**Kick-off: micro RC servo for small helicopters**

A hobby brand wants us to build its micro RC servo, a position servo of the 2 g class (the trade's name for the size). Three tilt and lift the swashplate of a 128 g helicopter. Many will be sold as spares, so it must drop into frames that customers already own. Volume is 200,000 a year.

Fixed by the helicopter:
- The bay is 16.5 mm long between two screw posts and 8.5 mm wide. The fixing screws, up to 1.6 mm, stand 19.7 mm apart and run across the bay's width, square to the output shaft.
- The output axis lies in the middle of the width, 4.05 mm from the point midway between the screws.
- The pushrod's eye snaps onto a 2.2 mm ball, 6.6 mm from the output axis.
- Supply is 5 V nominal, 4.8 to 6 V. Command pulses are 900 to 2,100 microseconds, neutral at 1,500. The plug is three-way, 1.25 mm pitch, PicoBlade pattern, rated 1 A, on at least 70 mm of lead.

Targets:
- 2 N at the pushrod in flight; at least 50 mN m at stall on 4.8 V.
- 60 degrees in 0.1 s, unloaded, on 4.8 V.
- At least 50 degrees of travel each way.
- No damage when the horn is blocked on 6 V.
- Free play at the horn of 1 degree or less.
- At most 34 mm overall along the output shaft.
- At most 4.5 g with horn and plug, without wires.
- Outdoor flying down to -10 °C in dry air, with dust and cut grass about. No immersion.
- Cost to the brand of 4 US dollars, packed.

We have a toolroom, stamping, moulding, hobbing, turning, grinding and a board line. Regular suppliers cover die casting, powder metal, springs, rubber, heading, plating, heat treatment and catalogue parts such as motors and bearings.

# The design

**What the pushrod asks of a very small motor**

In flight the pushrod needs 2 N × 6.6 mm = 13 mN m. The stall target of 50 mN m is the harder one, and 60 degrees in 0.1 s means 100 rpm at the output.

A coreless motor of 4 × 12 mm weighs 0.7 g, stalls at 0.4 mN m and runs at 33,000 rpm on 4.8 V. A 6 mm can of the same length would weigh about (6/4)² × 0.7 = 1.6 g, over a third of the whole mass allowance, so I take the small one.

Allowing 90 per cent for each of five meshes and 88 per cent for the output's bearings, torque needs a ratio of at least 50 / (0.4 × 0.59 × 0.88) = 241. Speed allows at most 33,000 / 100 = 330. I settle on 264:1, which gives 55 mN m and 0.08 s.

The parts must survive more. On 6 V, with free-running bearings, the stall is 0.5 × 264 × 0.59 = 78 mN m, or 11.8 N at the ball with the pushrod square to the horn. That is my design load.

**Five stages in an 8.5 mm bay**

Four stages would save a gear, and with one mesh fewer the torque needs only 217:1. With 3:1 in the last, the other three need 4.2:1 each. A 9-tooth pinion then wants a 38-tooth wheel, 8 mm across at module 0.2. Even a case that filled the bay would have only 7.3 mm inside its walls. Putting more into the two fast stages would avoid that, but a motor pinion of 9 teeth would have only 0.2 mm of wall over its knurled shaft. Five stages keep every wheel under 6.7 mm, and the case can be 8.3 mm thick.

The stages are 10:19 and 11:43 at module 0.15, 9:31 twice at 0.2, and 8:24 at 0.25. Two fixed pins and the output stand in line, 4.05 mm apart. Compound gears 1 and 3 turn on the first pin, 2 and 4 on the second, so the train climbs back and forth between them.

The motor stands in a corner at the far end from the output. Its front meets the gear deck and its tail reaches 3 mm below the base. I could deepen the whole case, but that puts wall round empty space. A local well, 3.8 mm deep, covers just the motor and its wires.

**Where plastic teeth give out**

At the output the tooth force is 78 / 3.0 = 26 N. On teeth 1.5 mm wide at module 0.25, with a form factor of 0.26, that is about 265 MPa. Acetal yields near 65. The stage before carries 9.3 N and about 140 MPa. So the output gear and gears 3 and 4 are case-hardened 16MnCr5.

Gear 2's pinion sees 3.0 N, or about 50 MPa. That is under acetal's yield, but heat, fatigue and the notch at the root aren't in the sum. If they use up the margin, gear 2 must be steel too. Gear 1 is nylon, between acetal partners, because unlike plastics run together with less wear. Keeping the fast gears plastic also serves the price.

At this volume moulding suits both kinds. Metal injection moulding forms wheel and pinion in one piece, and gives the output gear its sector, stem and spline together. Its bearing surfaces are then ground. The plastic compound gears are reamed to 0.83 mm on the 0.8 mm pins, the steel ones to 0.815.

**Holding the spindle at the price**

Ball bearings would cut friction, but the price aim rules them out. The output runs in a brass bush moulded into the top cover and an oil-filled bronze bush in the deck, 7.7 mm apart between centres. With the pushrod and tooth loads lined up at the end of travel, the upper bush carries about 41 N. That is 41 / (3 × 2.2) = 6.2 MPa on its bore. The lower one carries up to about 19 N, at the other end of travel.

The stem between them is 1.3 mm thick because gear 4's wheel passes 0.12 mm from it. Bending there is about 19 × 4.4 / 0.216 = 390 MPa. The 0.15 mm root at its top raises that to some 650, and a pushrod that isn't square to the horn adds more. Before release I have to set the worst case against the hardened steel's yield and fatigue strength.

The output needs no full wheel. A toothed sector leaves room for a rib in the cover, which stops it at 66 degrees each way, just past the commanded 60.

For position I choose a 200 degree potentiometer with a hollow shaft on the stem's flat. A magnetic sensor would wear less but costs more. The shaft floats in its body, so it takes no side load, and it reads the output itself.

**Nylon that shrinks in winter**

The case is three mouldings in unfilled PA6, with walls of 0.6 to 0.7 mm. A glass-filled grade would hold the centres better, but I don't expect our presses to fill such walls with it.

From a normal room to -10 °C in dry air, nylon loses about 0.3 per cent to cold and 0.3 to drying. That is 0.024 mm on a 4.05 mm centre, which takes up to 0.02 mm off the backlash. I therefore cut 0.024 mm of backlash into every stage but the fourth, which gets 0.028. The cost is free play. The last mesh alone gives 0.024 / 3.0 rad = 0.46 degrees.

Both pins are pressed into the deck and fit snugly in the top cover, so they also align the two bushes.

**Horn, board and wires**

The acetal horn presses onto 20 ridges and is held by an M1.6 screw. A ball moulded onto it would save two pieces, but its neck would see some 45 MPa and the ball would wear against the eye. I use a steel stud in a brass nut.

The board lies in the base with all its components on top. A notch in the bottom cover and a tongue on the middle case squeeze the lead's 0.8 mm wires to 0.6 mm, which keeps a pull off the solder. No wire crosses the moving joint.

**Building from both ends**

1. Press the lower bush and both pins into the deck. Fit the pinion to the motor and glue the motor in from below.
2. Drop in the greased gears from fastest to slowest, then the output gear and the top cover.
3. Push the potentiometer onto the stem from below and glue its body. Solder the board, close the base and drive two long 1 mm screws up into the top cover.
4. Fit the horn with its ball, add the plug, run to both stops and store the middle as neutral.

With the horn off, the same two screws free the top cover. But the output gear traps gear 4 and is pressed into the potentiometer's shaft, and the motor and potentiometer are glued, so a worn train means a new servo.

**Check against the brief**

- Bay and fixings: met. The body is 16.3 × 8.3 mm in a bay of 16.5 × 8.5, the holes are 1.7 mm at 19.7 mm, and the output axis and ball are where asked.
- Length along the shaft: met, 30.2 mm of the 34 from the well to the top of the ball. Room for the spring may add up to 3.8 mm.
- Flight load: the torque is there by calculation, 13 mN m and 2 for the spring against 55 at stall. The 20 rated isn't shown: how hot the winding gets while it holds 15 has to be worked out.
- Stall: to be tested on 4.8 V. Against the spring 55 - 2 = 53 mN m are left, close to the 50 asked, and the losses in meshes and bearings are assumed. It is to last half a second, until the controller cuts the drive.
- Speed: to be tested. The motor's no-load speed gives 0.08 s, but gear drag, the spring and the run-up must fit into the 0.02 s left. If they don't, it takes a faster motor.
- Travel: met, 60 degrees each way against 50.
- Blocked on 6 V: to be tested. Gear 2's acetal pinion has little margin, the output stem's strength is still to be shown, the force at the ball rises when the pushrod isn't square to the horn, and the motor heats fast. After half a second of stall the controller's firmware, not yet written, has to cut the drive to 40 per cent. That leaves 0.4 × 55 = 22 mN m on 4.8 V, above the 20 rated, and 0.4² = 0.16 of the heat if the bridge switches fast enough to smooth the current. A coreless winding has little inductance, and with slow switching up to 0.4 of the heat remains. The test must show that the motor survives this.
- Free play: missed. With the bores included I estimate 1.7 degrees, plus some tilt at the ball. Tighter teeth could bind in the cold. The potentiometer corrects the position, but the slack can still be felt. Before release the model that follows needs room, which it still lacks, for a light torsion spring from the case to the output gear, to hold teeth and bores to one side with at most 2 mN m, or 0.3 N at the ball, since the stall has only 55 - 50 = 5 mN m to spare. Its wire has to be worked out, and how its legs pass gear 4's wheel, 0.12 mm from the stem, through 132 degrees between the stops. The 13 mN m of flight could still push through it, so I ask the brand at what load it measures the 1 degree.
- Mass: estimated at 3.8 g, 3.7 for the pieces and 0.1 for the board's components. The three steel gears take 0.9 of it. That is under 4.5 g, though above the number in the class name. To be weighed.
- Cold: to be tested. Shrinkage uses most of the backlash, and the scatter of the centres must come out of the rest and the bore play.
- Dust: to be tested. The joints are stepped but unsealed, and the motor's well has a window. If dust reaches the gears, the window must be closed and the joints sealed.
- Supply and plug: met, with about 0.4 A at stall on 6 V against 1 A. The lead is 80 mm long.
- Signal: to be tested, once the controller's firmware is written.
- Cost: not costed. Plain bushes, plastic fast gears and the potentiometer serve it, but the 4 dollars stay open until every piece is priced.

design.py (build123d, millimetres) builds the pieces and their assembly, and ends with product, the parts list, where each made piece names the folder of its shop programs. Its other words: bodies: what moves as one, the first standing still; joins: how the copies of a body hold; joints: a tree, each at 0 in the pose drawn; couples: gears, screws, belts and cables; cables: drawn only; order: each copy with the way it comes from, and how far; show: about six seconds of the product at work; stands: false if it is held, hung or bolted down; mounted: what a wall, door or bench holds; part_of: the larger machine; yearly: how many are made in a year; spec: the ratings, loads, sizes and flows of such a product; drives: what moves each axis; tools: tool points with their payload. Part 1 of 2:

FILE: design.py
"""Micro RC servo, 2 g class, side mounting: coreless motor, five spur stages, potentiometer and digital control board."""

import math

from build123d import *


# The servo's own frame: X from ear to ear, Y across the thickness, Z along the output shaft, from the base.
UP = (Align.CENTER, Align.CENTER, Align.MIN)
DOWN = (Align.CENTER, Align.CENTER, Align.MAX)
SIDES = (1, -1)
WAYS = (-1, 0, 1)

# Case
LENGTH = 16.3
THICK = 8.3
CORNER = 0.9
LOWER_SEAM = 4.6
UPPER_SEAM = 11
FACE = 17
EDGE = 0.2  # round on the outside edges
SEAM_BREAK = 0.1
DRAFT = 0.6
WALL = 0.7  # middle case and bottom cover
COVER_WALL = 0.6
INSIDE_ROUND = 0.25
RIM_HIGH, RIM_WIDE = 0.5, 0.5  # stepped joints

# Fits
RIM_PLAY = 0.03  # a side
RUN_PLAY = 0.03  # on the diameter, in the motor and the reamed bores of the two plastic gears
FINE_PLAY = 0.015  # on the diameter, in the reamed bores of the steel gears and at the output's ground journals
GLUE_PLAY = 0.04  # on the diameter
SLIP_PLAY = 0.02
PRESS = 0.02  # on the diameter, of metal in plastic
END_PLAY = 0.05  # between the turning pieces and at their ends
MOTOR_PLAY, BOARD_PLAY = 0.2, 0.15  # so that neither holds the case open
LEAD_IN = 0.15
BORE_BREAK = 0.08  # lead-in of the bores under 2 mm

# Shafts. The moulds are trimmed until the centres hold 0.02 in nylon that has taken up the room's moisture
CENTRES = 4.05
OUTPUT = (CENTRES, 0)
SECOND_PIN = (0, 0)
FIRST_PIN = (-CENTRES, 0)
PIN_D = 0.8  # both pins stand fast in the deck and dowel the top cover; gears 1 and 3 turn on the first, 2 and 4 on the second
FIRST_PIN_FOOT, FIRST_PIN_L = 9.4, 7
SECOND_PIN_FOOT, SECOND_PIN_L = 8.85, 10
SOCKET_D, POST_D = 1.8, 2  # round the pins, in the deck and in the top cover

# Top cover
SHOULDER_X, SHOULDER_ANGLE = 6.3, 21
EAR_SPAN, EAR_THICK, EAR_CORNER = 22.8, 1.5, 0.6
EAR_HOLE, EAR_PITCH, EAR_HOLE_Z = 1.7, 19.7, 13.8
TOWER_D, TOWER_TOP = 8, 18.9
BOSS_D = 4.6
STEP_D, STEP_TOP = 6.8, 19.25
CAP_D, CAP_TOP = 1.7, 19.3
MARK_D, MARK_DEEP, PIP_D = 2, 0.2, 0.6
STOP_ANGLE = 66  # each way from neutral
STOP_FROM, STOP_WIDE = 2.1, 1.6  # the rib that stops the output gear; the stub of the gate on its hub passes clear
BUSH_BOSS_D = 5.2

# Middle case
DECK = UPPER_SEAM - WALL
LIP_FROM, LIP_TO = -2.4, 5.4
SLEEVE_BORE = 4.16  # four lands in it centre the motor, and glue fills the gaps between them
RIBS = [(-5.1, 1), (-1.4, -1), (CENTRES, 1), (CENTRES, -1)]  # x and side, where the board carries no parts
RIB_WIDE, RIB_Y = 0.8, 2.85
SEAT_D, SEAT_TOP, STEM_HOLE = 3.4, 11.85, 1.7  # the boss round the lower bush
PEDESTAL_D = 3.1  # takes a push on the horn
TONGUE_WIDE = 2.5

# Bottom cover
BASE_EDGE = 0.5
WELL_D, WELL_DEEP = 6, 3.8
WELL_BORE = 4.26  # at its floor; it stands clear of the motor all round
WINDOW_FROM, WINDOW_TO = -1.2, 1.5  # across the thickness, from the motor's axis
DUCT_L, DUCT_WIDE = 3.9, 2  # for the motor's wires
POCKET_R, POCKET_DRAFT = 0.95, 20
POCKET_BACK_R, POCKET_BACK_SLOPE = 2, 35
LEAD_Z = 1.4
LEAD_GAP = 0.6  # between the slot's floor and the tongue: squeezes the insulation by a quarter

# Case screws in two opposite corners
SCREWS = [(-7.1, 3.1), (7.1, -3.1)]
SCREW_D, SCREW_L, SCREW_PITCH, SCREW_THREAD_L = 1, 14, 0.25, 4.5
SCREW_HEAD_D, SCREW_HEAD_H, SCREW_SEAT = 1.7, 0.5, 0.9
SCREW_CLEAR, SCREW_PILOT, SCREW_PILOT_DEEP = 1.1, 0.8, 4.6
SCREW_BOSS_D, SCREW_TUBE_D = 1.7, 2  # in the top cover, where it clears gear 3, and in the other two case parts

# Gear train, 264 : 1: module, pinion teeth, wheel teeth, pinion shift, wheel shift, backlash off the pinion and off the wheel
# The steel stages have room for the nylon case to shrink in cold, dry air; it comes off the wheels, whose tips are wide
STAGES = [
    (0.15, 10, 19, 0.3, -0.3, 0.012, 0.012),
    (0.15, 11, 43, 0.3, -0.3, 0.012, 0.012),
    (0.2, 9, 31, 0.33, -0.07, 0.012, 0.012),
    (0.2, 9, 31, 0.35, -0.09, 0.004, 0.024),
    (0.25, 8, 24, 0.4, -0.19, 0.004, 0.02),
]
RATIO = math.prod(wheel / pinion for _, pinion, wheel, *_ in STAGES)
PRESSURE_ANGLE = 20
# Compound gears 1 to 4: underside of the wheel, its width, top of the gear
LEVELS = [(11.3, 0.6, 13.1), (12.1, 0.85, 14.2), (13.15, 0.95, 15.4), (14.25, 1, 17.15)]
STEEL_GEARS = (2, 3)
GEAR_BORES = [PIN_D + (FINE_PLAY if index in STEEL_GEARS else RUN_PLAY) for index in range(len(LEVELS))]
THRUST_D, THRUST_H = 1.35, 0.1  # a collar over each pinion keeps the teeth's ends from rubbing
WEB_D, WEB_HUB_D, WEB = 4.6, 1.8, 0.45  # the steel wheels are recessed from below
PINION_FOOT, PINION_WIDE, PINION_BORE = 9.85, 1.1, 0.59
PINION_HUB_D, PINION_HUB_H, PINION_HOLE = 2.2, 1.2, 2.5

# Coreless motor, in a corner of the case
MOTOR_CENTRES, MOTOR_BEARING = STAGES[0][0] * (STAGES[0][1] + STAGES[0][2]) / 2, math.radians(225)
MOTOR = (FIRST_PIN[0] + MOTOR_CENTRES * math.cos(MOTOR_BEARING), MOTOR_CENTRES * math.sin(MOTOR_BEARING))
MOTOR_D, MOTOR_L = 4, 12
MOTOR_FRONT = COVER_WALL - WELL_DEEP + MOTOR_PLAY + MOTOR_L
MOTOR_SHAFT_D, MOTOR_SHAFT_L, MOTOR_SHAFT_IN = 0.6, 3, 10.5
KNURL_RIDGES, KNURL_D, KNURL_FOOT, KNURL_L = 8, 0.66, 1, 1.2  # bites into the pinion's hub
MOTOR_NOSE_D, MOTOR_NOSE_H = 1.6, 0.4
MOTOR_TAG_PITCH, MOTOR_TAG_OUT, MOTOR_TAG_H = 1.2, 2.33, 0.6
RATED_VOLTS, TOP_VOLTS = 4.8, 6
MOTOR_STALL, MOTOR_RPM = 0.0004, 33000  # N m and no-load speed at the rated voltage
STAGE_EFFICIENCY, JOURNAL_EFFICIENCY = 0.9, 0.88  # greased: a mesh with its pin, and the output's bearings

# Potentiometer with a hollow shaft, which floats in the body and so takes no load from the output
POT_D, POT_FLATS, POT_H, POT_WALL = 6, 5.6, 2.6, 0.3
POT_SHAFT_D, POT_SIDE_FLOAT, POT_END_FLOAT = 2.1, 0.05, 0.2
POT_PEGS, POT_PEG_D, POT_PEG_H = [(0, 2.2), (1, -2)], 0.8, 0.6  # centre it in the deck and clock it to half a degree, one way round only
POT_TAG_PITCH, POT_TAG_Y, POT_TAG = 1.2, -1.2, (0.6, 0.2, 0.8)

# Output gear: a toothed sector on a spindle that runs in two bushes
OUTPUT_FOOT, OUTPUT_WIDE = 15.5, 1.5
OUTPUT_HUB_D, SECTOR_END = 3.5, 0.5  # the sector's solid ends meet the stop
RECESS_FROM, RECESS_TO, RECESS_DEEP = 1.45, 2.1, 0.8  # under the sector
STEM_D, STEM_FOOT, STEM_GROUND_TO, STEM_ROOT = 1.3, 8.4, 13.2, 0.15
KEY_FLAT, KEY_L = 0.4, 1.7  # the flat that turns the potentiometer, from the axis
LOWER_BUSH_BORE, LOWER_BUSH_D, LOWER_BUSH_L = 1.2, 2.2, 1.2
CORE_DEEP, GRIND_STOCK = 5.5, 0.02
SPLINE_TEETH, SPLINE_ROOT, SPLINE_D = 20, 2.55, 2.9
SPLINE_FOOT, SPLINE_TOP = 19.85, 22.6
BUSH_BORE, BUSH_D, BUSH_BREAK = 3, 4.1, 0.1
BUSH_GROOVE_D, BUSH_GROOVE_WIDE = 3.7, 0.8  # the cover is moulded into it
BUSH_FOOT = 17.55
OUTPUT_SHOULDER = BUSH_FOOT - 2 * END_PLAY
JOURNAL_D, LOWER_JOURNAL_D = BUSH_BORE - FINE_PLAY, LOWER_BUSH_BORE - FINE_PLAY
FLANGE_D, FLANGE_H = 5.1, 0.5

# Horn, screw and ball stud
HORN_FOOT, HORN_H = 19.9, 3.7
HORN_TOP = HORN_FOOT + HORN_H
HUB_D, HUB_DRAFT = 5.5, 4
TIP_D, TIP_H, TIP_DRAFT = 4.3, 2.8, 1
NECK_WIDE, NECK_BLEND = 3.4, 1.5
NECK_H = 1.5
REACH = 6.6
POSE = -12  # from neutral
TRAVEL, FLIGHT_TRAVEL = 60, 40  # each way from neutral
THREAD, THREAD_PITCH, THREAD_CLEAR = 1.6, 0.35, 1.7  # M1.6
TAP_DRILL = THREAD - THREAD_PITCH
HORN_SCREW_L, TAPPED_DEEP = 3, 2.6
HORN_SCREW_HEAD_D, HORN_SCREW_HEAD_H, HORN_SCREW_TURN = 3, 0.5, 40
BALL_D, BALL_Z, BALL_END = 2.2, 1.9, 2.8
COLLAR_D, COLLAR_H, BALL_NECK_R = 2.2, 0.35, 0.5
KEY_AF, KEY_SOCKET_DEEP = 0.9, 0.8  # takes a 0.9 hexagon key
STUD_D, STUD_PITCH, STUD_L, STUD_CHAMFER = 1.4, 0.3, 2.75, 0.15  # M1.4, through the horn into its nut
STUD_BLANK_D = STUD_D - 0.65 * STUD_PITCH
NUT_AF, NUT_H, NUT_SEAT = 2.5, 1, 1.55  # sunk in the back of the horn; its seat is measured from the front
STUD_WIRE = 1.5  # a cone leads from the wire's size down to the shank

# Control board
BOARD_Z, BOARD_T = 1.8, 0.6
BOARD_FROM, BOARD_TO, BOARD_WIDE, BOARD_CORNER = -5.8, 7.2, 6.7, 0.5
BOARD_MOTOR_NOTCH = (-3.2, 0.7)
LEAD_PADS = [(5.8, -way * 0.9) for way in WAYS]  # signal, supply, ground
MOTOR_PADS = [(-2.2, MOTOR[1] + side * MOTOR_TAG_PITCH / 2) for side in SIDES]
POT_PADS = [(CENTRES + way * POT_TAG_PITCH, 2.2) for way in WAYS]
RESET_PAD = (1.4, -2.3)  # for programming
WIRE_D, WIRE_HOLE = 0.4, 0.5

# Plug: housing and contacts mate with a Molex PicoBlade 1.25 header
PLUG_PITCH = 1.25
PLUG_L, PLUG_WIDE, PLUG_H, PLUG_AXIS = 4, 4.3, 3.2, 1.7
PLUG_FLANGE, PLUG_FLANGE_L = 5.5, 0.9
PLUG_KEYS, PLUG_KEY_H, PLUG_KEY_Z = 4.9, 0.7, 2
BLADE_SLOT = (0.45, 1.2)
LANCE_X, LANCE_WIDE, LANCE_WINDOW_X, LANCE_WINDOW_L = 1.7, 0.6, 1.1, 1.9
CAVITY_X, CAVITY_WIDE, CAVITY_H = 0.5, 0.9, 1.7
CONTACT_L, CONTACT_GAP, CRIMP_L = 1.3, 0.3, 1.9
PLUG_AT, PLUG_HEADING = (2.3, -49.6), 26

# Lead: a ribbon of three wires; x, y, z of its middle as it lies, and its twist
LEAD_D = 0.8
LEAD_PATH = [(11.5, -0.7, 3.6, 0), (15.2, 0.3, 2.8, 0), (20.2, 1.4, 1.8, 0), (25, 1.3, 1.3, 0), (28.7, -1.2, 1.5, 0), (31.3, -5.4, 2, 0), (32.4, -10.4, 2.4, 0),
             (32, -15.8, 2.6, 0), (30.2, -21.7, 2.7, 0), (27.5, -27.3, 2.7, 0), (24.4, -31.4, 2.6, 0), (20, -36.5, 2.4, 0), (15, -41.5, 2.2, 0), (10.7, -45.4, 1.9, 30)]


def outline(inset=0.0):
    """The case's section, or one that lies inset within it."""
    with BuildSketch() as section:
        RectangleRounded(LENGTH - 2 * inset, THICK - 2 * inset, max(CORNER - inset, 0.35))
    return section.sketch


def screw_corners(radius):
    """A round of this radius about each case screw, filled out into its corner."""
    with BuildSketch() as corners:
        for x, y in SCREWS:
            with Locations((x + math.copysign(CORNER, x), y + math.copysign(CORNER, y))):
                RectangleRounded(2 * (radius + CORNER), 2 * (radius + CORNER), radius)
    return corners.sketch


def ribs(out_to):
    """The four ribs along the wide walls."""
    with BuildSketch() as section:
        with Locations(*[(x, side * (RIB_Y + out_to) / 2) for x, side in RIBS]):
            Rectangle(RIB_WIDE, out_to - RIB_Y)
    return section.sketch


def shoulders(top, knee):
    """What lies above the two slopes that run down into the ears."""
    with BuildSketch(Plane.XZ) as wedges:
        Polygon((knee, top), (EAR_SPAN, top - (EAR_SPAN - knee) * math.tan(math.radians(SHOULDER_ANGLE))), (EAR_SPAN, top), align=None)
        mirror(about=Plane.YZ)
    return wedges.sketch


def tower(inset=0.0):
    """The round over the output gear, and the low boss over the last pinion."""
    with BuildSketch() as section:
        with Locations(OUTPUT):
            Circle(TOWER_D / 2 - inset)
        with Locations(SECOND_PIN):
            Circle(BOSS_D / 2 - inset)
    return section.sketch


def involute(module, count, shift, backlash):
    """The outline of a spur gear with rounded roots, a tooth on +X."""
    angle = math.radians(PRESSURE_ANGLE)
    base = module * count / 2 * math.cos(angle)
    root, foot, tip = (module * (count / 2 + shift + height) for height in (-1.25, -1, 1))
    start = max(base, foot)
    half_tooth = (math.pi / 2 + 2 * shift * math.tan(angle) - backlash / module) / count + math.tan(angle) - angle

    def flank(radius, tooth, side):
        roll = math.acos(min(base / radius, 1))
        turn = 2 * math.pi * tooth / count + side * (half_tooth - math.tan(roll) + roll)
        return radius * math.cos(turn), radius * math.sin(turn)

    with BuildSketch() as gear:
        with BuildLine():
            for tooth in range(count):
                for side in SIDES:
                    ThreePointArc(*(flank(r, tooth, side) for r in (start, (start + tip) / 2, tip)))
                    if foot < base:
                        Line(flank(foot, tooth, side), flank(base, tooth, side))
                Line(flank(tip, tooth, -1), flank(tip, tooth, 1))
                ThreePointArc(flank(foot, tooth, 1), Vector(root, 0).rotate(Axis.Z, (tooth + 0.5) * 360 / count), flank(foot, tooth + 1, -1))
        make_face()
    return gear.sketch


def pinion(stage):
    module, count, _, shift, _, backlash, _ = STAGES[stage]
    return involute(module, count, shift, backlash)


def wheel(stage):
    module, _, count, _, shift, _, backlash = STAGES[stage]
    return involute(module, count, shift, backlash)


def serration(count, root_d, tip_d):
    """Straight ridges round a shaft, one of them on +X."""
    corners = [(root_d, -3 / 8), (tip_d, -1 / 8), (tip_d, 1 / 8), (root_d, 3 / 8)]
    with BuildSketch() as section:
        Polygon(*[Vector(d / 2, 0).rotate(Axis.Z, (k + part) * 360 / count) for k in range(count) for d, part in corners], align=None)
    return section.sketch


def spline(play=0.0):
    return serration(SPLINE_TEETH, SPLINE_ROOT + play, SPLINE_D + play)


def d_shape(d, flat):
    """The section of the output's stem at its flat."""
    with BuildSketch() as section:
        Circle(d / 2)
        with Locations((flat, 0)):
            Rectangle(d, d, align=(Align.MIN, Align.CENTER), mode=Mode.SUBTRACT)
    return section.sketch


def gear_room():
    """The hollow of the top cover"""
    ceiling, tower_ceiling = FACE - COVER_WALL, TOWER_TOP - COVER_WALL
    with BuildPart() as room:
        extrude(Plane.XY.offset(UPPER_SEAM) * outline(COVER_WALL), ceiling - UPPER_SEAM, taper=DRAFT)
        extrude(shoulders(ceiling, SHOULDER_X - EDGE), THICK, both=True, mode=Mode.SUBTRACT)
        fillet([edge for face in room.faces() if face.normal_at().Z > 0.5 for edge in face.edges() if abs(edge.center().Y) > 1], INSIDE_ROUND)
        extrude(Plane.XY.offset(tower_ceiling) * tower(COVER_WALL), OUTPUT_FOOT - tower_ceiling)
        extrude(Plane.XY.offset(UPPER_SEAM) * screw_corners(SCREW_BOSS_D / 2), ceiling - UPPER_SEAM, taper=-DRAFT, mode=Mode.SUBTRACT)
        # Posts take the upper ends of the pins
        for centre, level, top in ((FIRST_PIN, LEVELS[2], FACE), (SECOND_PIN, LEVELS[3], TOWER_TOP)):
            with BuildSketch(Plane.XY.offset(level[2] + END_PLAY)):
                with Locations(centre):
                    Circle(POST_D / 2)
            extrude(amount=top - level[2], taper=-DRAFT, mode=Mode.SUBTRACT)
        # A boss wraps the bush, and a web ties it to the second pin's post
        with BuildSketch(Plane.XY.offset(BUSH_FOOT)):
            with Locations(OUTPUT):
                Circle(BUSH_BOSS_D / 2)
            Rectangle(CENTRES, COVER_WALL, align=(Align.MIN, Align.CENTER))
        extrude(amount=TOWER_TOP - BUSH_FOOT, mode=Mode.SUBTRACT)
        # The stop stands on the end wall, between the two ends of the output gear's sector
        with Locations((CENTRES + STOP_FROM, 0, OUTPUT_FOOT)):
            Box(TOWER_D / 2, STOP_WIDE, TOWER_TOP - OUTPUT_FOOT, align=(Align.MIN, Align.CENTER, Align.MIN), mode=Mode.SUBTRACT)
    return room.part


def make_top_cover():
    with BuildPart() as ears:
        with BuildSketch(Plane.XY.offset(UPPER_SEAM)):
            Rectangle(EAR_SPAN, EAR_THICK)
        extrude(amount=FACE - UPPER_SEAM - EDGE, taper=DRAFT)
        extrude(shoulders(FACE, SHOULDER_X), EAR_THICK, both=True, mode=Mode.SUBTRACT)
        rear, front = ears.edges().filter_by(Axis.Y).group_by(Axis.Z)[:2]
        fillet(rear + front, EAR_CORNER)
        with BuildSketch(Plane.XZ):
            with Locations(*[(side * EAR_PITCH / 2, EAR_HOLE_Z) for side in SIDES]):
                Circle(EAR_HOLE / 2)
        extrude(amount=EAR_THICK, both=True, mode=Mode.SUBTRACT)
        chamfer([edge for face in ears.faces() for wire in face.inner_wires() for edge in wire.edges()], SEAM_BREAK)

    with BuildPart() as cover:
        extrude(Plane.XY.offset(UPPER_SEAM) * outline(), FACE - UPPER_SEAM, taper=DRAFT)
        extrude(shoulders(FACE, SHOULDER_X), THICK, both=True, mode=Mode.SUBTRACT)
        fillet([edge for face in cover.faces() if face.normal_at().Z > 0.5 for edge in face.edges() if abs(edge.center().Y) > 1], EDGE)
        add(ears.part)
        # Gear tower, the step under the bush and the cap over the second pin
        extrude(Plane.XY.offset(TOWER_TOP) * tower(), FACE - CORNER - EDGE - TOWER_TOP)
        fillet(cover.edges().group_by(Axis.Z)[-1], EDGE)
        for centre, d, top in ((OUTPUT, STEP_D, STEP_TOP), (SECOND_PIN, CAP_D, CAP_TOP)):
            with Locations((*centre, TOWER_TOP)):
                Cylinder(d / 2, top - TOWER_TOP, align=UP)
            fillet(cover.edges().group_by(Axis.Z)[-1], EDGE / 2)
        add(gear_room(), mode=Mode.SUBTRACT)
        # Ring mark over the first pin
        with BuildSketch(Plane.XY.offset(FACE)):
            with Locations(FIRST_PIN):
                Circle(MARK_D / 2)
                Circle(PIP_D / 2, mode=Mode.SUBTRACT)
        extrude(amount=-MARK_DEEP, mode=Mode.SUBTRACT)
        # Seat of the bush, sockets of the pins and pilots of the case screws
        with Locations((*OUTPUT, STEP_TOP)):
            Cylinder(BUSH_GROOVE_D / 2, BUSH_GROOVE_WIDE, align=DOWN, mode=Mode.SUBTRACT)
        with Locations((*OUTPUT, BUSH_FOOT)):
            Cylinder(BUSH_D / 2, STEP_TOP - BUSH_GROOVE_WIDE - BUSH_FOOT, align=UP, mode=Mode.SUBTRACT)
        for centre, level, end in ((FIRST_PIN, LEVELS[2], FIRST_PIN_FOOT + FIRST_PIN_L), (SECOND_PIN, LEVELS[3], SECOND_PIN_FOOT + SECOND_PIN_L)):
            with Locations(Pos(*centre, level[2] + END_PLAY) * Rot(X=180)):
                CounterSinkHole(PIN_D / 2, PIN_D / 2 + BORE_BREAK, end + END_PLAY - level[2], 90)
        with BuildSketch(Plane.XY.offset(UPPER_SEAM)):
            with Locations(*SCREWS):
                Circle(SCREW_PILOT / 2)
        extrude(amount=SCREW_PILOT_DEEP, taper=DRAFT, mode=Mode.SUBTRACT)
        with Locations(*[(*screw, UPPER_SEAM) for screw in SCREWS]):
            Cone(SCREW_D / 2, SCREW_PILOT / 2 - SLIP_PLAY, SCREW_PITCH, align=UP, mode=Mode.SUBTRACT)
    return cover.part


def motor_room():
    """The hollow of the middle case, under the deck"""
    with BuildPart() as room:
        extrude(Plane.XY.offset(LOWER_SEAM) * outline(WALL), DECK - LOWER_SEAM, taper=DRAFT)
        fillet(room.edges().group_by(Axis.Z)[-1], INSIDE_ROUND)
        extrude(Plane.XY.offset(LOWER_SEAM) * screw_corners(SCREW_TUBE_D / 2), DECK - LOWER_SEAM, taper=-DRAFT, mode=Mode.SUBTRACT)
        # Ribs stiffen the walls; two of them guide the potentiometer by its flats
        extrude(Plane.XY.offset(LOWER_SEAM) * ribs(THICK / 2), DECK - LOWER_SEAM, mode=Mode.SUBTRACT)
        # The motor's sleeve, and the bosses under the pins
        for centre, d, foot in ((MOTOR, MOTOR_D + 2 * COVER_WALL, LOWER_SEAM), (FIRST_PIN, SOCKET_D, FIRST_PIN_FOOT - WALL), (SECOND_PIN, SOCKET_D, SECOND_PIN_FOOT - WALL)):
            with BuildSketch(Plane.XY.offset(foot)):
                with Locations(centre):
                    Circle(d / 2)
            extrude(amount=DECK - foot, taper=-DRAFT, mode=Mode.SUBTRACT)
        with BuildSketch(Plane.XY.offset(LOWER_SEAM)):
            with Locations(MOTOR):
                Circle(SLEEVE_BORE / 2)
                Rectangle(MOTOR_D, MOTOR_D, mode=Mode.INTERSECT)
        extrude(amount=MOTOR_FRONT - LOWER_SEAM)
        with Locations((*MOTOR, LOWER_SEAM)):
            Cone(MOTOR_D / 2 + LEAD_IN, MOTOR_D / 2 - SLIP_PLAY, RIM_HIGH, align=UP)
    return room.part


def make_middle_case():
    inner = THICK / 2 - WALL - 2 * RIM_PLAY
    sockets = [(FIRST_PIN, FIRST_PIN_FOOT, UPPER_SEAM), (SECOND_PIN, SECOND_PIN_FOOT, LEVELS[1][0] - END_PLAY)]
    with BuildPart() as case:
        extrude(Plane.XY.offset(LOWER_SEAM) * outline(), UPPER_SEAM - LOWER_SEAM, taper=DRAFT)
        chamfer(case.edges().group_by(Axis.Z)[0] + case.edges().group_by(Axis.Z)[-1], SEAM_BREAK)
        # Rim that pilots the top cover, open at the screws and the motor
        extrude(Plane.XY.offset(UPPER_SEAM) * outline(COVER_WALL + RIM_PLAY), RIM_HIGH)
        chamfer(case.edges().group_by(Axis.Z)[-1], LEAD_IN)
        with BuildSketch(Plane.XY.offset(UPPER_SEAM)):
            add(outline(COVER_WALL + RIM_WIDE))
            add(screw_corners(SCREW_BOSS_D / 2 + LEAD_IN))
            with Locations((MOTOR[0] - CORNER, MOTOR[1] - CORNER)):
                Rectangle(MOTOR_D + CORNER, MOTOR_D + CORNER)
        extrude(amount=RIM_HIGH, mode=Mode.SUBTRACT)
        # The deck dips to the motor's seat; pads carry gears 1 and 2
        with BuildSketch(Plane.XY.offset(UPPER_SEAM)):
            with Locations(MOTOR):
                Circle(MOTOR_D / 2 - LEAD_IN)
        extrude(amount=MOTOR_FRONT + WALL - UPPER_SEAM, mode=Mode.SUBTRACT)
        for centre, _, top in sockets:
            with Locations((*centre, MOTOR_FRONT)):
                Cylinder(SOCKET_D / 2, top - MOTOR_FRONT, align=UP)
        # Seat of the lower bush; a half tube rises from it to carry the output gear's hub
        with Locations((*OUTPUT, UPPER_SEAM)):
            Cylinder(SEAT_D / 2, SEAT_TOP - UPPER_SEAM, align=UP)
        with BuildSketch(Plane.XY.offset(OUTPUT_FOOT - END_PLAY)):
            with Locations(OUTPUT):
                Circle(PEDESTAL_D / 2)
                Circle(STEM_HOLE / 2 + END_PLAY, mode=Mode.SUBTRACT)
                Rectangle(PEDESTAL_D, PEDESTAL_D, align=(Align.MAX, Align.CENTER), mode=Mode.SUBTRACT)
        extrude(amount=SEAT_TOP + END_PLAY - OUTPUT_FOOT, taper=-DRAFT)
        add(motor_room(), mode=Mode.SUBTRACT)
        # Lips pilot the bottom cover, the ribs' ends keep the board on its ledges, and a tongue grips the lead
        with BuildSketch(Plane.XY.offset(LOWER_SEAM)):
            with Locations(*[((LIP_FROM + LIP_TO) / 2, side * (THICK / 2 - 0.75 * WALL - RIM_PLAY / 2)) for side in SIDES]):
                Rectangle(LIP_TO - LIP_FROM, WALL / 2 - RIM_PLAY)
        extrude(amount=-RIM_HIGH)
        extrude(Plane.XY.offset(LOWER_SEAM) * ribs(inner), BOARD_Z + BOARD_T + BOARD_PLAY - LOWER_SEAM)
        chamfer(case.edges().group_by(Axis.Z)[0].filter_by(Axis.X).filter_by(lambda edge: abs(edge.center().Y) > inner - RIM_PLAY), LEAD_IN)
        with Locations((LENGTH / 2 - SEAM_BREAK - COVER_WALL / 2, 0, LOWER_SEAM)):
            Box(COVER_WALL, TONGUE_WIDE, LOWER_SEAM - LEAD_Z - LEAD_GAP / 2, align=DOWN)
        chamfer(case.edges().group_by(Axis.Z)[0], LEAD_IN)
        # Holes for pinion, lower bush, pegs, pins and screws
        with Locations((*MOTOR, MOTOR_FRONT)):
            Cylinder(PINION_HOLE / 2, WALL, align=UP, mode=Mode.SUBTRACT)
        with Locations(Pos(*OUTPUT, DECK) * Rot(X=180)):
            CounterSinkHole((LOWER_BUSH_D - PRESS) / 2, LOWER_BUSH_D / 2 + LEAD_IN, LOWER_BUSH_L + END_PLAY, 90)
            Hole(STEM_HOLE / 2, SEAT_TOP - DECK)
        with Locations(*[Pos(CENTRES + x, y, DECK) * Rot(X=180) for x, y in POT_PEGS]):
            CounterSinkHole((POT_PEG_D + GLUE_PLAY) / 2, POT_PEG_D / 2 + LEAD_IN, WALL, 90)
        for centre, foot, top in sockets:
            with Locations((*centre, top)):
                CounterSinkHole((PIN_D - PRESS) / 2, PIN_D / 2 + BORE_BREAK, top - foot, 60)
        with BuildSketch(Plane.XY.offset(UPPER_SEAM)):
            with Locations(*SCREWS):
                Circle(SCREW_CLEAR / 2)
        extrude(amount=LOWER_SEAM - UPPER_SEAM, taper=-DRAFT, mode=Mode.SUBTRACT)
    return case.part


def lead_slot():
    with BuildPart() as slot:
        with BuildSketch(Plane.XY.offset(LEAD_Z - LEAD_GAP / 2)):
            with Locations((LENGTH / 2, 0)):
                Rectangle(3 * WALL, TONGUE_WIDE + 2 * RIM_PLAY)
        extrude(amount=LOWER_SEAM, taper=-DRAFT)
    return slot.part


def board_room():
    """The hollow of the bottom cover, with the motor's well and the duct for its wires"""
    with BuildPart() as room:
        extrude(Plane.XY.offset(LOWER_SEAM) * outline(WALL), WALL - LOWER_SEAM, taper=DRAFT)
        fillet(room.edges().group_by(Axis.Z)[0], INSIDE_ROUND)
        extrude(Plane.XY.offset(LOWER_SEAM) * screw_corners(SCREW_TUBE_D / 2), WALL - LOWER_SEAM, taper=-DRAFT, mode=Mode.SUBTRACT)
        # The floor rises behind the screw pockets; four ledges carry the board
        with BuildSketch(Plane.XY.offset(WALL)):
            with Locations(*SCREWS):
                Circle(POCKET_BACK_R)
        extrude(amount=COVER_WALL, taper=POCKET_BACK_SLOPE, mode=Mode.SUBTRACT)
        extrude(Plane.XY.offset(WALL) * ribs(THICK / 2), BOARD_Z - WALL, mode=Mode.SUBTRACT)
        with BuildSketch(Plane.XY.offset(COVER_WALL - WELL_DEEP)):
            with Locations(MOTOR):
                Circle(WELL_BORE / 2)
        extrude(amount=LOWER_SEAM + WELL_DEEP - COVER_WALL, taper=-DRAFT)
        with BuildSketch(Plane.XY.offset(WALL)):
            with Locations(MOTOR):
                RectangleRounded(DUCT_L, DUCT_WIDE, INSIDE_ROUND, align=(Align.MIN, Align.CENTER))
        extrude(amount=COVER_WALL - WELL_DEEP - WALL, taper=DRAFT)
    return room.part


def make_bottom_cover():
    with BuildPart() as well:
        with BuildSketch(Plane.XY.offset(WALL)):
            with Locations(MOTOR):
                Circle(WELL_D / 2)
                RectangleRounded(DUCT_L + WALL, DUCT_WIDE + 2 * WALL, CORNER, align=(Align.MIN, Align.CENTER))
        extrude(amount=-WELL_DEEP - WALL, taper=DRAFT)
        extrude(Plane.XY.offset(LOWER_SEAM) * outline(), -LOWER_SEAM - WELL_DEEP, taper=DRAFT, mode=Mode.INTERSECT)

    with BuildPart() as cover:
        extrude(Plane.XY.offset(LOWER_SEAM) * outline(), -LOWER_SEAM, taper=DRAFT)
        fillet(cover.edges().group_by(Axis.Z)[0], BASE_EDGE)
        add(well.part)
        add(board_room(), mode=Mode.SUBTRACT)
        # Window in the well, through which the motor's can shows
        with BuildSketch(Plane.XY.offset(-EDGE)):
            with Locations((MOTOR[0] - MOTOR_D / 3, MOTOR[1] + WINDOW_FROM)):
                Rectangle(MOTOR_D, WINDOW_TO - WINDOW_FROM, align=(Align.MAX, Align.MIN))
        extrude(amount=-WELL_DEEP, taper=-DRAFT, mode=Mode.SUBTRACT)
        # Rebates for the middle case's lips, and the lead's slot
        with Locations(((LIP_FROM + LIP_TO) / 2, 0, LOWER_SEAM)):
            Box(LIP_TO - LIP_FROM + 2 * RIM_PLAY, THICK - WALL, RIM_HIGH + END_PLAY, align=DOWN, mode=Mode.SUBTRACT)
        add(lead_slot(), mode=Mode.SUBTRACT)
        # Corner pockets for the screw heads
        extrude(Plane.XY.offset(SCREW_SEAT) * screw_corners(POCKET_R), -SCREW_SEAT, taper=-POCKET_DRAFT, mode=Mode.SUBTRACT)
        with BuildSketch(Plane.XY.offset(SCREW_SEAT)):
            with Locations(*SCREWS):
                Circle(SCREW_CLEAR / 2)
        extrude(amount=LOWER_SEAM - SCREW_SEAT, taper=-DRAFT, mode=Mode.SUBTRACT)
    return cover.part


def compound_gear(index, cored=None):
    """The wheel of one stage under the pinion of the next; as moulded, its bore is cored small"""
    foot, wide, top = LEVELS[index]
    bore = cored or GEAR_BORES[index]
    # Gear 1 stands on a hub, which lifts its wheel clear of the deck
    hub = foot - UPPER_SEAM - END_PLAY if index == 0 else 0
    with BuildPart() as gear:
        extrude(wheel(index), wide)
        extrude(Plane.XY.offset(wide) * pinion(index + 1), top - THRUST_H - foot - wide)
        with Locations((0, 0, -hub)):
            Cylinder(THRUST_D / 2, top - foot + hub, align=UP)
        if index in STEEL_GEARS:
            with BuildSketch():
                Circle(WEB_D / 2)
                Circle(WEB_HUB_D / 2, mode=Mode.SUBTRACT)
            extrude(amount=wide - WEB, mode=Mode.SUBTRACT)
        with Locations(Pos(Z=-hub) * Rot(X=180)):
            CounterSinkHole(bore / 2, PIN_D / 2 + BORE_BREAK, counter_sink_angle=60)
    return gear.part


def make_gear_1():
    return compound_gear(0)


def make_gear_2():
    return compound_gear(1)


def make_gear_3():
    return compound_gear(2)


def make_gear_4():
    return compound_gear(3)


def make_motor_pinion():
    with BuildPart() as gear:
        Cylinder(PINION_HUB_D / 2, PINION_HUB_H, align=UP)
        extrude(Plane.XY.offset(PINION_HUB_H) * pinion(0), PINION_WIDE)
        with Locations(Rot(X=180)):
            CounterSinkHole(PINION_BORE / 2, PINION_BORE / 2 + BORE_BREAK, counter_sink_angle=60)
    return gear.part


def sector():
    """The output wheel, cut back to its hub where the stop passes"""
    module, _, count, _, shift, *_ = STAGES[4]
    with BuildSketch() as section:
        add(wheel(4))
        with Locations(Rot(Z=STOP_ANGLE) * Pos(0, STOP_WIDE / 2)):
            Rectangle(TOWER_D, SECTOR_END, align=(Align.MIN, Align.MIN))
            Rectangle(2 * TOWER_D, TOWER_D, align=(Align.CENTER, Align.MAX), mode=Mode.SUBTRACT)
        Circle(module * (count / 2 + shift + 1) - SLIP_PLAY / 4, mode=Mode.INTERSECT)
        split(bisect_by=Plane.XZ, keep=Keep.BOTTOM)
        mirror(about=Plane.XZ)
        Circle(OUTPUT_HUB_D / 2)
    return section.sketch


def sector_recess():
    with BuildSketch() as section:
        Circle(RECESS_TO)
        Circle(RECESS_FROM, mode=Mode.SUBTRACT)
        with Locations((-SECTOR_END, 0)):
            Rectangle(TOWER_D, TOWER_D, align=(Align.MAX, Align.CENTER), mode=Mode.INTERSECT)
    return section.sketch


def output_blank(stock=GRIND_STOCK):
    """The output gear as sintered: stem, sector, hub, journal and spline, with stock on both journals"""
    foot, journal, top = (z - OUTPUT_FOOT for z in (STEM_FOOT, SPLINE_FOOT, SPLINE_TOP))
    with BuildPart() as gear:
        extrude(Plane.XY.offset(journal) * spline(), top - journal)
        with Locations((0, 0, top)):
            Cone(SPLINE_ROOT / 2 + top, SPLINE_ROOT / 2 - SLIP_PLAY, top, align=DOWN, mode=Mode.INTERSECT)
        Cylinder(JOURNAL_D / 2 + stock, journal, align=UP)
        Cylinder(OUTPUT_HUB_D / 2, OUTPUT_SHOULDER - OUTPUT_FOOT, align=UP)
        extrude(sector(), OUTPUT_WIDE)
        Cylinder(STEM_D / 2, OUTPUT_FOOT - STEM_GROUND_TO, align=DOWN)
        fillet(gear.edges().filter_by(GeomType.CIRCLE).filter_by(lambda edge: math.isclose(edge.radius, STEM_D / 2)).sort_by(Axis.Z)[-1], STEM_ROOT)
        Cylinder(LOWER_JOURNAL_D / 2 + stock, -foot - KEY_L, align=DOWN)
        with BuildPart():
            extrude(Plane.XY.offset(foot) * d_shape(LOWER_JOURNAL_D + 2 * stock, KEY_FLAT), KEY_L)
            with Locations((0, 0, foot)):
                Cone(KEY_FLAT - END_PLAY, KEY_FLAT - END_PLAY + KEY_L, KEY_L, align=UP, mode=Mode.INTERSECT)
        extrude(sector_recess(), RECESS_DEEP, mode=Mode.SUBTRACT)
        with Locations((0, 0, top)):
            Hole(TAP_DRILL / 2, CORE_DEEP)
    return gear.part


def make_output_gear():
    with BuildPart() as gear:
        add(output_blank(stock=0))
        with Locations((0, 0, SPLINE_TOP - OUTPUT_FOOT)):
            Hole(THREAD / 2, TAPPED_DEEP)
    return gear.part


def make_lower_bush():
    with BuildPart() as bush:
        Cylinder(LOWER_BUSH_D / 2, LOWER_BUSH_L, align=UP)
        Hole(LOWER_BUSH_BORE / 2)
        chamfer(bush.edges().filter_by(GeomType.CIRCLE), BORE_BREAK)
    return bush.part


def make_output_bush():
    sleeve = STEP_TOP - BUSH_FOOT
    with BuildPart() as bush:
        Cylinder(FLANGE_D / 2, FLANGE_H, align=UP)
        Cylinder(BUSH_GROOVE_D / 2, BUSH_GROOVE_WIDE, align=DOWN)
        with Locations((0, 0, -sleeve)):
            Cylinder(BUSH_D / 2, sleeve - BUSH_GROOVE_WIDE, align=UP)
        chamfer(bush.edges().group_by(Axis.Z)[-1], BUSH_BREAK)
        with Locations(Pos(Z=-sleeve) * Rot(X=180)):
            CounterSinkHole(BUSH_BORE / 2, BUSH_BORE / 2 + BUSH_BREAK, counter_sink_angle=90)
    return bush.part


def make_horn():
    with BuildPart() as horn:
        with BuildSketch(Plane.XY.offset(HORN_H)) as arm:
            Circle(HUB_D / 2)
            with Locations((0, REACH)):
                Circle(TIP_D / 2)
            Rectangle(NECK_WIDE, REACH, align=(Align.CENTER, Align.MIN))
            fillet([corner for corner in arm.vertices() if math.isclose(abs(corner.X), NECK_WIDE / 2)], NECK_BLEND)
        extrude(amount=-NECK_H)
        fillet(horn.edges().group_by(Axis.Z)[-1], EDGE)
        for y, d, tall, draft in ((0, HUB_D, HORN_H, HUB_DRAFT), (REACH, TIP_D, TIP_H, TIP_DRAFT)):
            with BuildSketch(Plane.XY.offset(HORN_H - NECK_H)):
                with Locations((0, y)):
                    Circle(d / 2)
            extrude(amount=NECK_H - tall, taper=draft)
            fillet([edge for edge in horn.edges(Select.LAST) if math.isclose(edge.center().Z, HORN_H - tall, abs_tol=0.001)], EDGE)
        # Splined socket, moulded under size so that it pushes on tight
        extrude(spline(-PRESS), SPLINE_TOP - HORN_FOOT, mode=Mode.SUBTRACT)
        Cone(SPLINE_D / 2 + LEAD_IN, SPLINE_ROOT / 2 - PRESS, 2 * LEAD_IN, align=UP, mode=Mode.SUBTRACT)
        with Locations((0, 0, HORN_H)):
            Hole(THREAD_CLEAR / 2)
        # The stud's hole, and a pocket that holds its nut against turning
        with Locations((0, REACH, HORN_H)):
            CounterSinkHole((STUD_D + SLIP_PLAY) / 2, STUD_WIRE / 2 + END_PLAY, counter_sink_angle=60)
        with BuildSketch(Plane.XY.offset(HORN_H - NUT_SEAT)):
            with Locations((0, REACH)):
                RegularPolygon((NUT_AF - PRESS) / 2, 6, major_radius=False)
        extrude(amount=-NUT_SEAT, mode=Mode.SUBTRACT)
        with Locations((0, REACH, HORN_H - TIP_H)):
            Cone(NUT_AF / 2 + 2 * LEAD_IN, NUT_AF / 2 - LEAD_IN, 3 * LEAD_IN, align=UP, mode=Mode.SUBTRACT)
    return horn.part


def make_stud_nut():
    with BuildPart() as nut:
        with BuildSketch():
            RegularPolygon(NUT_AF / 2, 6, major_radius=False)
        extrude(amount=-NUT_H)
        Hole(STUD_D / 2)
    return nut.part


def ball_neck():
    """Centre (r, z) of the cove between the stud's collar and its ball."""
    z = COLLAR_H + BALL_NECK_R
    return math.sqrt((BALL_D / 2 + BALL_NECK_R) ** 2 - (BALL_Z - z) ** 2), z


def make_ball_stud():
    cove, centre = Vector(*ball_neck()), Vector(0, BALL_Z)
    blend = centre + (cove - centre).normalized() * (BALL_D / 2)
    rim = (COLLAR_D / 2, cove.Y - math.sqrt(BALL_NECK_R**2 - (cove.X - COLLAR_D / 2) ** 2))
    end = (math.sqrt((BALL_D / 2) ** 2 - (BALL_END - BALL_Z) ** 2), BALL_END)
    with BuildPart() as stud:
        with BuildSketch(Plane.XZ):
            with BuildLine():
                Polyline(end, (0, BALL_END), (0, -STUD_L), (STUD_D / 2 - STUD_CHAMFER, -STUD_L), (STUD_D / 2, STUD_CHAMFER - STUD_L), (STUD_D / 2, -STUD_PITCH),
                         (STUD_BLANK_D / 2, -STUD_PITCH), (STUD_WIRE / 2, 0), (COLLAR_D / 2, 0), rim)
                ThreePointArc(rim, cove - Vector(BALL_NECK_R, 0), blend)
                ThreePointArc(blend, (BALL_D / 2, BALL_Z), end)
            make_face()
        revolve(axis=Axis.Z)
        with BuildSketch(Plane.XY.offset(BALL_END)):
            RegularPolygon(KEY_AF / 2, 6, major_radius=False)
        extrude(amount=-KEY_SOCKET_DEEP, mode=Mode.SUBTRACT)
    return stud.part


def board_outline():
    (motor_x, motor_y), half = BOARD_MOTOR_NOTCH, BOARD_WIDE / 2
    with BuildSketch() as shape:
        Polygon((motor_x, -half), (BOARD_TO, -half), (BOARD_TO, half), (BOARD_FROM, half), (BOARD_FROM, motor_y), (motor_x, motor_y), align=None)
        fillet(shape.vertices(), BOARD_CORNER)
        add(screw_corners(SCREW_TUBE_D / 2 + BOARD_PLAY), mode=Mode.SUBTRACT)
    return shape.sketch


def make_control_board():
    with BuildPart() as board:
        extrude(board_outline(), BOARD_T)
        with Locations(*MOTOR_PADS, *POT_PADS, RESET_PAD):
            Hole(WIRE_HOLE / 2)
    return board.part


def make_motor_can():
    with BuildPart() as can:
        Cylinder(MOTOR_D / 2, MOTOR_L, align=DOWN)
        fillet(can.edges().group_by(Axis.Z)[-1], INSIDE_ROUND)
        Cylinder(MOTOR_NOSE_D / 2, MOTOR_NOSE_H, align=UP)
        with Locations(*[(0, side * MOTOR_TAG_PITCH / 2, -MOTOR_L) for side in SIDES]):
            Box(MOTOR_TAG_OUT, WIRE_D, MOTOR_TAG_H, align=(Align.MIN, Align.CENTER, Align.MIN))
        with Locations((0, 0, MOTOR_NOSE_H)):
            Hole((MOTOR_SHAFT_D + RUN_PLAY) / 2, MOTOR_NOSE_H + MOTOR_SHAFT_IN + END_PLAY)
    return can.part


def make_motor_shaft():
    with BuildPart() as shaft:
        with Locations((0, 0, MOTOR_SHAFT_L)):
            Cylinder(MOTOR_SHAFT_D / 2, MOTOR_SHAFT_L + MOTOR_SHAFT_IN, align=DOWN)
        chamfer(shaft.edges().group_by(Axis.Z)[-1], BORE_BREAK)
        extrude(Plane.XY.offset(KNURL_FOOT) * serration(KNURL_RIDGES, 2 * MOTOR_SHAFT_D - KNURL_D, KNURL_D), KNURL_L)
    return shaft.part


def make_pot_body():
    with BuildPart() as body:
        with BuildSketch():
            Circle(POT_D / 2)
            Rectangle(POT_D, POT_FLATS, mode=Mode.INTERSECT)
        extrude(amount=-POT_H)
        chamfer(body.edges().group_by(Axis.Z)[-1], SEAM_BREAK)
        with Locations(*POT_PEGS):
            Cylinder(POT_PEG_D / 2, POT_PEG_H, align=UP)
        chamfer(body.edges().group_by(Axis.Z)[-1], LEAD_IN)
        with Locations(*[(way * POT_TAG_PITCH, POT_TAG_Y, -POT_H) for way in WAYS]):
            Box(*POT_TAG, align=DOWN)
        Hole(STEM_HOLE / 2)
        with Locations((0, 0, -POT_WALL)):
            Cylinder(POT_SHAFT_D / 2 + POT_SIDE_FLOAT, POT_H - 2 * POT_WALL, align=DOWN, mode=Mode.SUBTRACT)
    return body.part


def make_pot_shaft():
    length = POT_H - 2 * (POT_WALL + POT_END_FLOAT)
    with BuildPart() as shaft:
        Cylinder(POT_SHAFT_D / 2, length, align=DOWN)
        extrude(d_shape(LOWER_JOURNAL_D - PRESS, KEY_FLAT - PRESS / 2), -length, mode=Mode.SUBTRACT)
        Cone(KEY_FLAT - END_PLAY, LOWER_BUSH_BORE / 2 + BORE_BREAK, 2 * LEAD_IN, align=DOWN, mode=Mode.SUBTRACT)
    return shaft.part


def dowel(length):
    with BuildPart() as pin:
        Cylinder(PIN_D / 2, length, align=UP)
        chamfer(pin.edges().filter_by(GeomType.CIRCLE), PIN_D / 10)
    return pin.part


def make_first_pin():
    return dowel(FIRST_PIN_L)


def make_second_pin():
    return dowel(SECOND_PIN_L)


def cross_screw(d, length, head_d, head_h):
    """A precision screw with a low pan head and a cross recess."""
    with BuildPart() as screw:
        Cylinder(head_d / 2, head_h, align=UP)
        fillet(screw.edges().group_by(Axis.Z)[-1], head_h / 2)
        Cylinder(d / 2, length, align=DOWN)
        chamfer(screw.edges().group_by(Axis.Z)[0], d / 8)
        for plane in (Plane.XZ, Plane.YZ):
            with BuildSketch(plane):
                Polygon((-head_d / 4, head_h), (-head_d / 8, head_h - d / 2), (head_d / 8, head_h - d / 2), (head_d / 4, head_h), align=None)
            extrude(amount=head_d / 14, both=True, mode=Mode.SUBTRACT)
    return screw.part


def make_horn_screw():
    return cross_screw(THREAD, HORN_SCREW_L, HORN_SCREW_HEAD_D, HORN_SCREW_HEAD_H)


def make_case_screw():
    return cross_screw(SCREW_D, SCREW_L, SCREW_HEAD_D, SCREW_HEAD_H)


def make_plug_housing():
    """The mating face lies on x = 0; the wires leave toward +X."""
    with BuildPart() as housing:
        Box(PLUG_L, PLUG_WIDE, PLUG_H, align=(Align.MIN, Align.CENTER, Align.MIN))
        chamfer(housing.edges().group_by(Axis.X)[0], EDGE)
        # Grip flange, and a polarising key down each side
        with Locations((PLUG_L, 0, 0)):
            Box(PLUG_FLANGE_L, PLUG_FLANGE, PLUG_H, align=(Align.MAX, Align.CENTER, Align.MIN))
        with Locations((PLUG_L, 0, PLUG_KEY_Z)):
            Box(PLUG_L - CAVITY_X, PLUG_KEYS, PLUG_KEY_H, align=(Align.MAX, Align.CENTER, Align.MIN))
        # Each way has a cavity, a slot for the header's blade and a window round its lance
        for way in WAYS:
            with Locations((CAVITY_X, way * PLUG_PITCH, PLUG_AXIS)):
                Box(PLUG_L, CAVITY_WIDE, CAVITY_H, align=(Align.MIN, Align.CENTER, Align.CENTER), mode=Mode.SUBTRACT)
                Box(PLUG_L, *BLADE_SLOT, mode=Mode.SUBTRACT)
            with BuildSketch(Plane.XY.offset(PLUG_H)):
                with Locations((LANCE_WINDOW_X, way * PLUG_PITCH)):
                    Rectangle(LANCE_WINDOW_L, CAVITY_WIDE, align=(Align.MIN, Align.CENTER))
                with Locations((LANCE_X, way * PLUG_PITCH)):
                    Rectangle(PLUG_L, LANCE_WIDE, align=(Align.MIN, Align.CENTER), mode=Mode.SUBTRACT)
            extrude(amount=PLUG_AXIS - PLUG_H, mode=Mode.SUBTRACT)
    return housing.part


def make_plug_contact():
    """A forked receptacle and its crimp barrel, the mouth on x = 0."""
    wide, high = CAVITY_WIDE - SLIP_PLAY, CAVITY_H - SLIP_PLAY
    with BuildPart() as contact:
        Box(CONTACT_L, wide, high, align=(Align.MIN, Align.CENTER, Align.CENTER))
        with Locations((0, 0, LEAD_IN)):
            Box(2 * (CONTACT_L - LEAD_IN), CONTACT_GAP, high, mode=Mode.SUBTRACT)
        with Locations(Pos(CONTACT_L, 0, 0) * Rot(Y=90)):
            Cylinder(LEAD_D / 2 + SLIP_PLAY, CRIMP_L, align=UP)
    return contact.part


def meshed(stage, wheel_turn, wheel_at, pinion_at):
    """The angle at which a stage's pinion stands in mesh with its wheel."""
    _, pinion_teeth, wheel_teeth, *_ = STAGES[stage]
    way = math.degrees(math.atan2(pinion_at[1] - wheel_at[1], pinion_at[0] - wheel_at[0]))
    return way + 180 + 180 / pinion_teeth - (wheel_turn - way) * wheel_teeth / pinion_teeth


# The shafts and angles of motor pinion, gears 1 to 4 and output gear
SHAFTS = [MOTOR, FIRST_PIN, SECOND_PIN, FIRST_PIN, SECOND_PIN, OUTPUT]
TURNS = [POSE]
for k in reversed(range(len(STAGES))):
    TURNS.insert(0, meshed(k, TURNS[0], SHAFTS[k + 1], SHAFTS[k]))

SERVO = Location((0, 0, THICK / 2), (90, 0, 0))
PLUG = Location((*PLUG_AT, 0), (0, 0, PLUG_HEADING))
FRONT, REAR, RIGHT = [0, -1, 0], [0, 1, 0], [1, 0, 0]


def on(shaft, z, turn=0.0):
    return SERVO * Location((*shaft, z), (0, 0, turn))


def point(x, y, z):
    return list(on((x, y), z).position)


def lead_wire(way, finish):
    """One wire of the lead, from its pad through the slot to its contact; way 1 is the upper one."""
    through = [["case", point(*LEAD_PADS[1 - way], LEAD_Z), RIGHT], ["case", point(LENGTH / 2, way * LEAD_D, LEAD_Z), RIGHT]]
    middles = [Vector(point(LENGTH / 2, 0, LEAD_Z)), *(Vector(spot[:3]) for spot in LEAD_PATH), (PLUG * Pos(PLUG_L, 0, PLUG_AXIS)).position]
    for before, middle, after, (*_, twist) in zip(middles, middles[1:], middles[2:], LEAD_PATH):
        heading = (after - before).normalized()
        across = Vector(0, 0, way * LEAD_D).rotate(Axis((0, 0, 0), heading), -twist)
        through.append(["case", list(middle + across), list(heading)])
    inward = list(Vector(-1, 0).rotate(Axis.Z, PLUG_HEADING))
    through += [["case", list((PLUG * Pos(x, -way * PLUG_PITCH, PLUG_AXIS)).position), inward] for x in (PLUG_L + CAVITY_X, CAVITY_X + CONTACT_L + CRIMP_L)]
    return {"d": LEAD_D, "finish": finish, "through": through}


def motor_wire(x, y, finish):
    """From a tag on the motor's tail up the duct to the board."""
    tag = point(MOTOR[0] + MOTOR_TAG_OUT - WIRE_D / 2, y, MOTOR_FRONT - MOTOR_L + MOTOR_TAG_H)
    return {"d": WIRE_D, "finish": finish, "through": [["case", tag, FRONT], ["case", point(x, y, BOARD_Z), FRONT]]}

def pot_wire(x, y, finish):
    """From a tag of the potentiometer down to the board."""
    tag = point(x, POT_TAG_Y, DECK - POT_H - POT_TAG[2])
    return {"d": WIRE_D, "finish": finish, "through": [["case", tag, REAR], ["case", point(x, y, BOARD_Z + BOARD_T), REAR]]}


if __name__ == "__main__":
    case_screw, plug_contact = make_case_screw(), make_plug_contact()
    assembly = Compound(children=[
        SERVO * make_middle_case(),  # Middle case-1
        SERVO * make_top_cover(),  # Top cover-1
        SERVO * make_bottom_cover(),  # Bottom cover-1
        on(OUTPUT, STEP_TOP) * make_output_bush(),  # Output bush-1
        on(OUTPUT, DECK + END_PLAY) * make_lower_bush(),  # Lower bush-1
        on(FIRST_PIN, FIRST_PIN_FOOT) * make_first_pin(),  # First pin-1
        on(SECOND_PIN, SECOND_PIN_FOOT) * make_second_pin(),  # Second pin-1
        on(MOTOR, MOTOR_FRONT) * make_motor_can(),  # Motor can-1
        on(MOTOR, MOTOR_FRONT) * make_motor_shaft(),  # Motor shaft-1
        on(MOTOR, PINION_FOOT, TURNS[0]) * make_motor_pinion(),  # Motor pinion-1
        on(SHAFTS[1], LEVELS[0][0], TURNS[1]) * make_gear_1(),  # Gear 1-1
        on(SHAFTS[2], LEVELS[1][0], TURNS[2]) * make_gear_2(),  # Gear 2-1
        on(SHAFTS[3], LEVELS[2][0], TURNS[3]) * make_gear_3(),  # Gear 3-1
        on(SHAFTS[4], LEVELS[3][0], TURNS[4]) * make_gear_4(),  # Gear 4-1
        on(OUTPUT, OUTPUT_FOOT, POSE) * make_output_gear(),  # Output gear-1
        on(OUTPUT, DECK) * make_pot_body(),  # Pot body-1
        on(OUTPUT, DECK - POT_WALL - POT_END_FLOAT, POSE) * make_pot_shaft(),  # Pot shaft-1
        on(OUTPUT, HORN_FOOT, POSE) * make_horn(),  # Horn-1
        on(OUTPUT, HORN_TOP, HORN_SCREW_TURN) * make_horn_screw(),  # Horn screw-1
        on(OUTPUT, HORN_TOP, POSE) * Pos(0, REACH) * make_ball_stud(),  # Ball stud-1
        on(OUTPUT, HORN_TOP - NUT_SEAT, POSE) * Pos(0, REACH) * make_stud_nut(),  # Stud nut-1
        on((0, 0), BOARD_Z) * make_control_board(),  # Control board-1
        *[on(screw, SCREW_SEAT) * Rot(X=180) * case_screw for screw in SCREWS],  # Case screw
        PLUG * make_plug_housing(),  # Plug housing-1
        *[PLUG * Pos(CAVITY_X, way * PLUG_PITCH, PLUG_AXIS) * plug_contact for way in WAYS],  # Plug contact
    ])

TRAIN = ["rotor", "gear 1", "gear 2", "gear 3", "gear 4", "output"]
GEARS = ["Motor pinion-1", "Gear 1-1", "Gear 2-1", "Gear 3-1", "Gear 4-1", "Output gear-1"]
MOTOR_NAME = f"coreless motor {MOTOR_D} x {MOTOR_L}, knurled shaft {MOTOR_SHAFT_D}, {RATED_VOLTS} V, {MOTOR_RPM} rpm, 0.3 A stall"
POT_NAME = "servo potentiometer 6 mm, 5k linear, 200 degrees, hollow shaft with D-hole 1.2, two locating pegs"
PLUG_NAME = "PicoBlade 1.25 mm plug, 3 ways, 51021-0300 with 50079 contacts, 1 A"
GEARED_STALL = MOTOR_STALL * RATIO * STAGE_EFFICIENCY ** len(STAGES)
STALL = round(GEARED_STALL * JOURNAL_EFFICIENCY, 3)
TOP_STALL = round(GEARED_STALL * TOP_VOLTS / RATED_VOLTS, 3)  # the most that the parts must bear: top voltage, free-running journals
BALL = list((on(OUTPUT, HORN_TOP + BALL_Z, POSE) * Pos(0, REACH)).position)

product = {
    "name": "Micro RC servo",
    "yearly": 200000,
    "part_of": "RC helicopter",
    "stands": False,
    "mounted": ["Top cover-1"],
    "pieces": {
        "Middle case": {"folder": "middle_case", "material": "PA6", "finish": "black plastic"},
        "Top cover": {"folder": "top_cover", "material": "PA6", "finish": "black plastic"},
        "Bottom cover": {"folder": "bottom_cover", "material": "PA6", "finish": "black plastic"},
        "Output bush": {"folder": "output_bush", "material": "brass C360", "finish": "brass"},
        "Motor pinion": {"folder": "motor_pinion", "material": "acetal (POM)", "finish": "white plastic"},
        "Gear 1": {"folder": "gear_1", "material": "PA6", "finish": "white plastic"},
        "Gear 2": {"folder": "gear_2", "material": "acetal (POM)", "finish": "white plastic"},
        "Gear 3": {"folder": "gear_3", "material": "case-hardening steel 16MnCr5", "finish": "steel"},
        "Gear 4": {"folder": "gear_4", "material": "case-hardening steel 16MnCr5", "finish": "steel"},
        "Output gear": {"folder": "output_gear", "material": "case-hardening steel 16MnCr5", "finish": "steel"},
        "Horn": {"folder": "horn", "material": "acetal (POM)", "finish": "white plastic"},
        "Ball stud": {"folder": "ball_stud", "material": "stainless steel 304", "finish": "stainless steel",
                      "threads": [{"male": True, "d": STUD_D, "pitch": STUD_PITCH, "from": [0, 0, -STUD_PITCH], "to": [0, 0, -STUD_L]}]},
        "Control board": {"folder": "control_board", "material": "FR4", "finish": "green"},
        "Lower bush": {"bought": f"oil-filled miniature bush {LOWER_BUSH_BORE} x {LOWER_BUSH_D} x {LOWER_BUSH_L}", "material": "sintered bronze", "finish": "bronze", "grams": 0.02},
        "First pin": {"bought": f"micro shaft {PIN_D} x {FIRST_PIN_L}, hardened 58 HRC and ground", "material": "bearing steel 100Cr6", "finish": "steel", "grams": 0.027},
        "Second pin": {"bought": f"micro shaft {PIN_D} x {SECOND_PIN_L}, hardened 58 HRC and ground", "material": "bearing steel 100Cr6", "finish": "steel", "grams": 0.039},
        "Motor can": {"bought": MOTOR_NAME, "material": "steel, nickel plated", "finish": "nickel", "grams": 0.67},
        "Motor shaft": {"bought": MOTOR_NAME, "material": "stainless steel", "finish": "steel", "grams": 0.03},
        "Pot body": {"bought": POT_NAME, "material": "PBT with carbon track", "finish": "green plastic", "grams": 0.12},
        "Pot shaft": {"bought": POT_NAME, "material": "acetal (POM)", "finish": "black plastic", "grams": 0.01},
        "Horn screw": {"bought": f"precision screw M{THREAD} x {HORN_SCREW_L}, low pan head, cross recess, locking patch", "material": "steel, nickel plated", "finish": "nickel", "grams": 0.06,
                       "threads": [{"male": True, "d": THREAD, "pitch": THREAD_PITCH, "from": [0, 0, 0], "to": [0, 0, -HORN_SCREW_L]}]},
        "Stud nut": {"bought": f"precision hexagon nut M{STUD_D}, {NUT_AF} across flats", "material": "brass, nickel plated", "finish": "nickel", "grams": 0.03,
                     "threads": [{"male": False, "d": STUD_D, "pitch": STUD_PITCH, "from": [0, 0, 0], "to": [0, 0, -NUT_H]}]},
        "Case screw": {"bought": f"thread-forming precision screw {SCREW_D} x {SCREW_L}, low pan head, cross recess", "material": "steel, nickel plated", "finish": "nickel", "grams": 0.09,
                       "threads": [{"male": True, "d": SCREW_D, "pitch": -SCREW_PITCH, "from": [0, 0, SCREW_THREAD_L - SCREW_L], "to": [0, 0, -SCREW_L]}]},
        "Plug housing": {"bought": PLUG_NAME, "material": "PA66", "finish": "white plastic", "grams": 0.04},
        "Plug contact": {"bought": PLUG_NAME, "material": "phosphor bronze, tinned", "finish": "tin", "grams": 0.01},
    },
    "bodies": {
        "case": ["Middle case-1"],
        "output": ["Output gear-1", "Pot shaft-1", "Horn-1", "Horn screw-1", "Ball stud-1", "Stud nut-1"],
        **{body: [gear] for body, gear in zip(TRAIN[1:5], GEARS[1:5])},
        "rotor": ["Motor shaft-1", "Motor pinion-1"],
    },
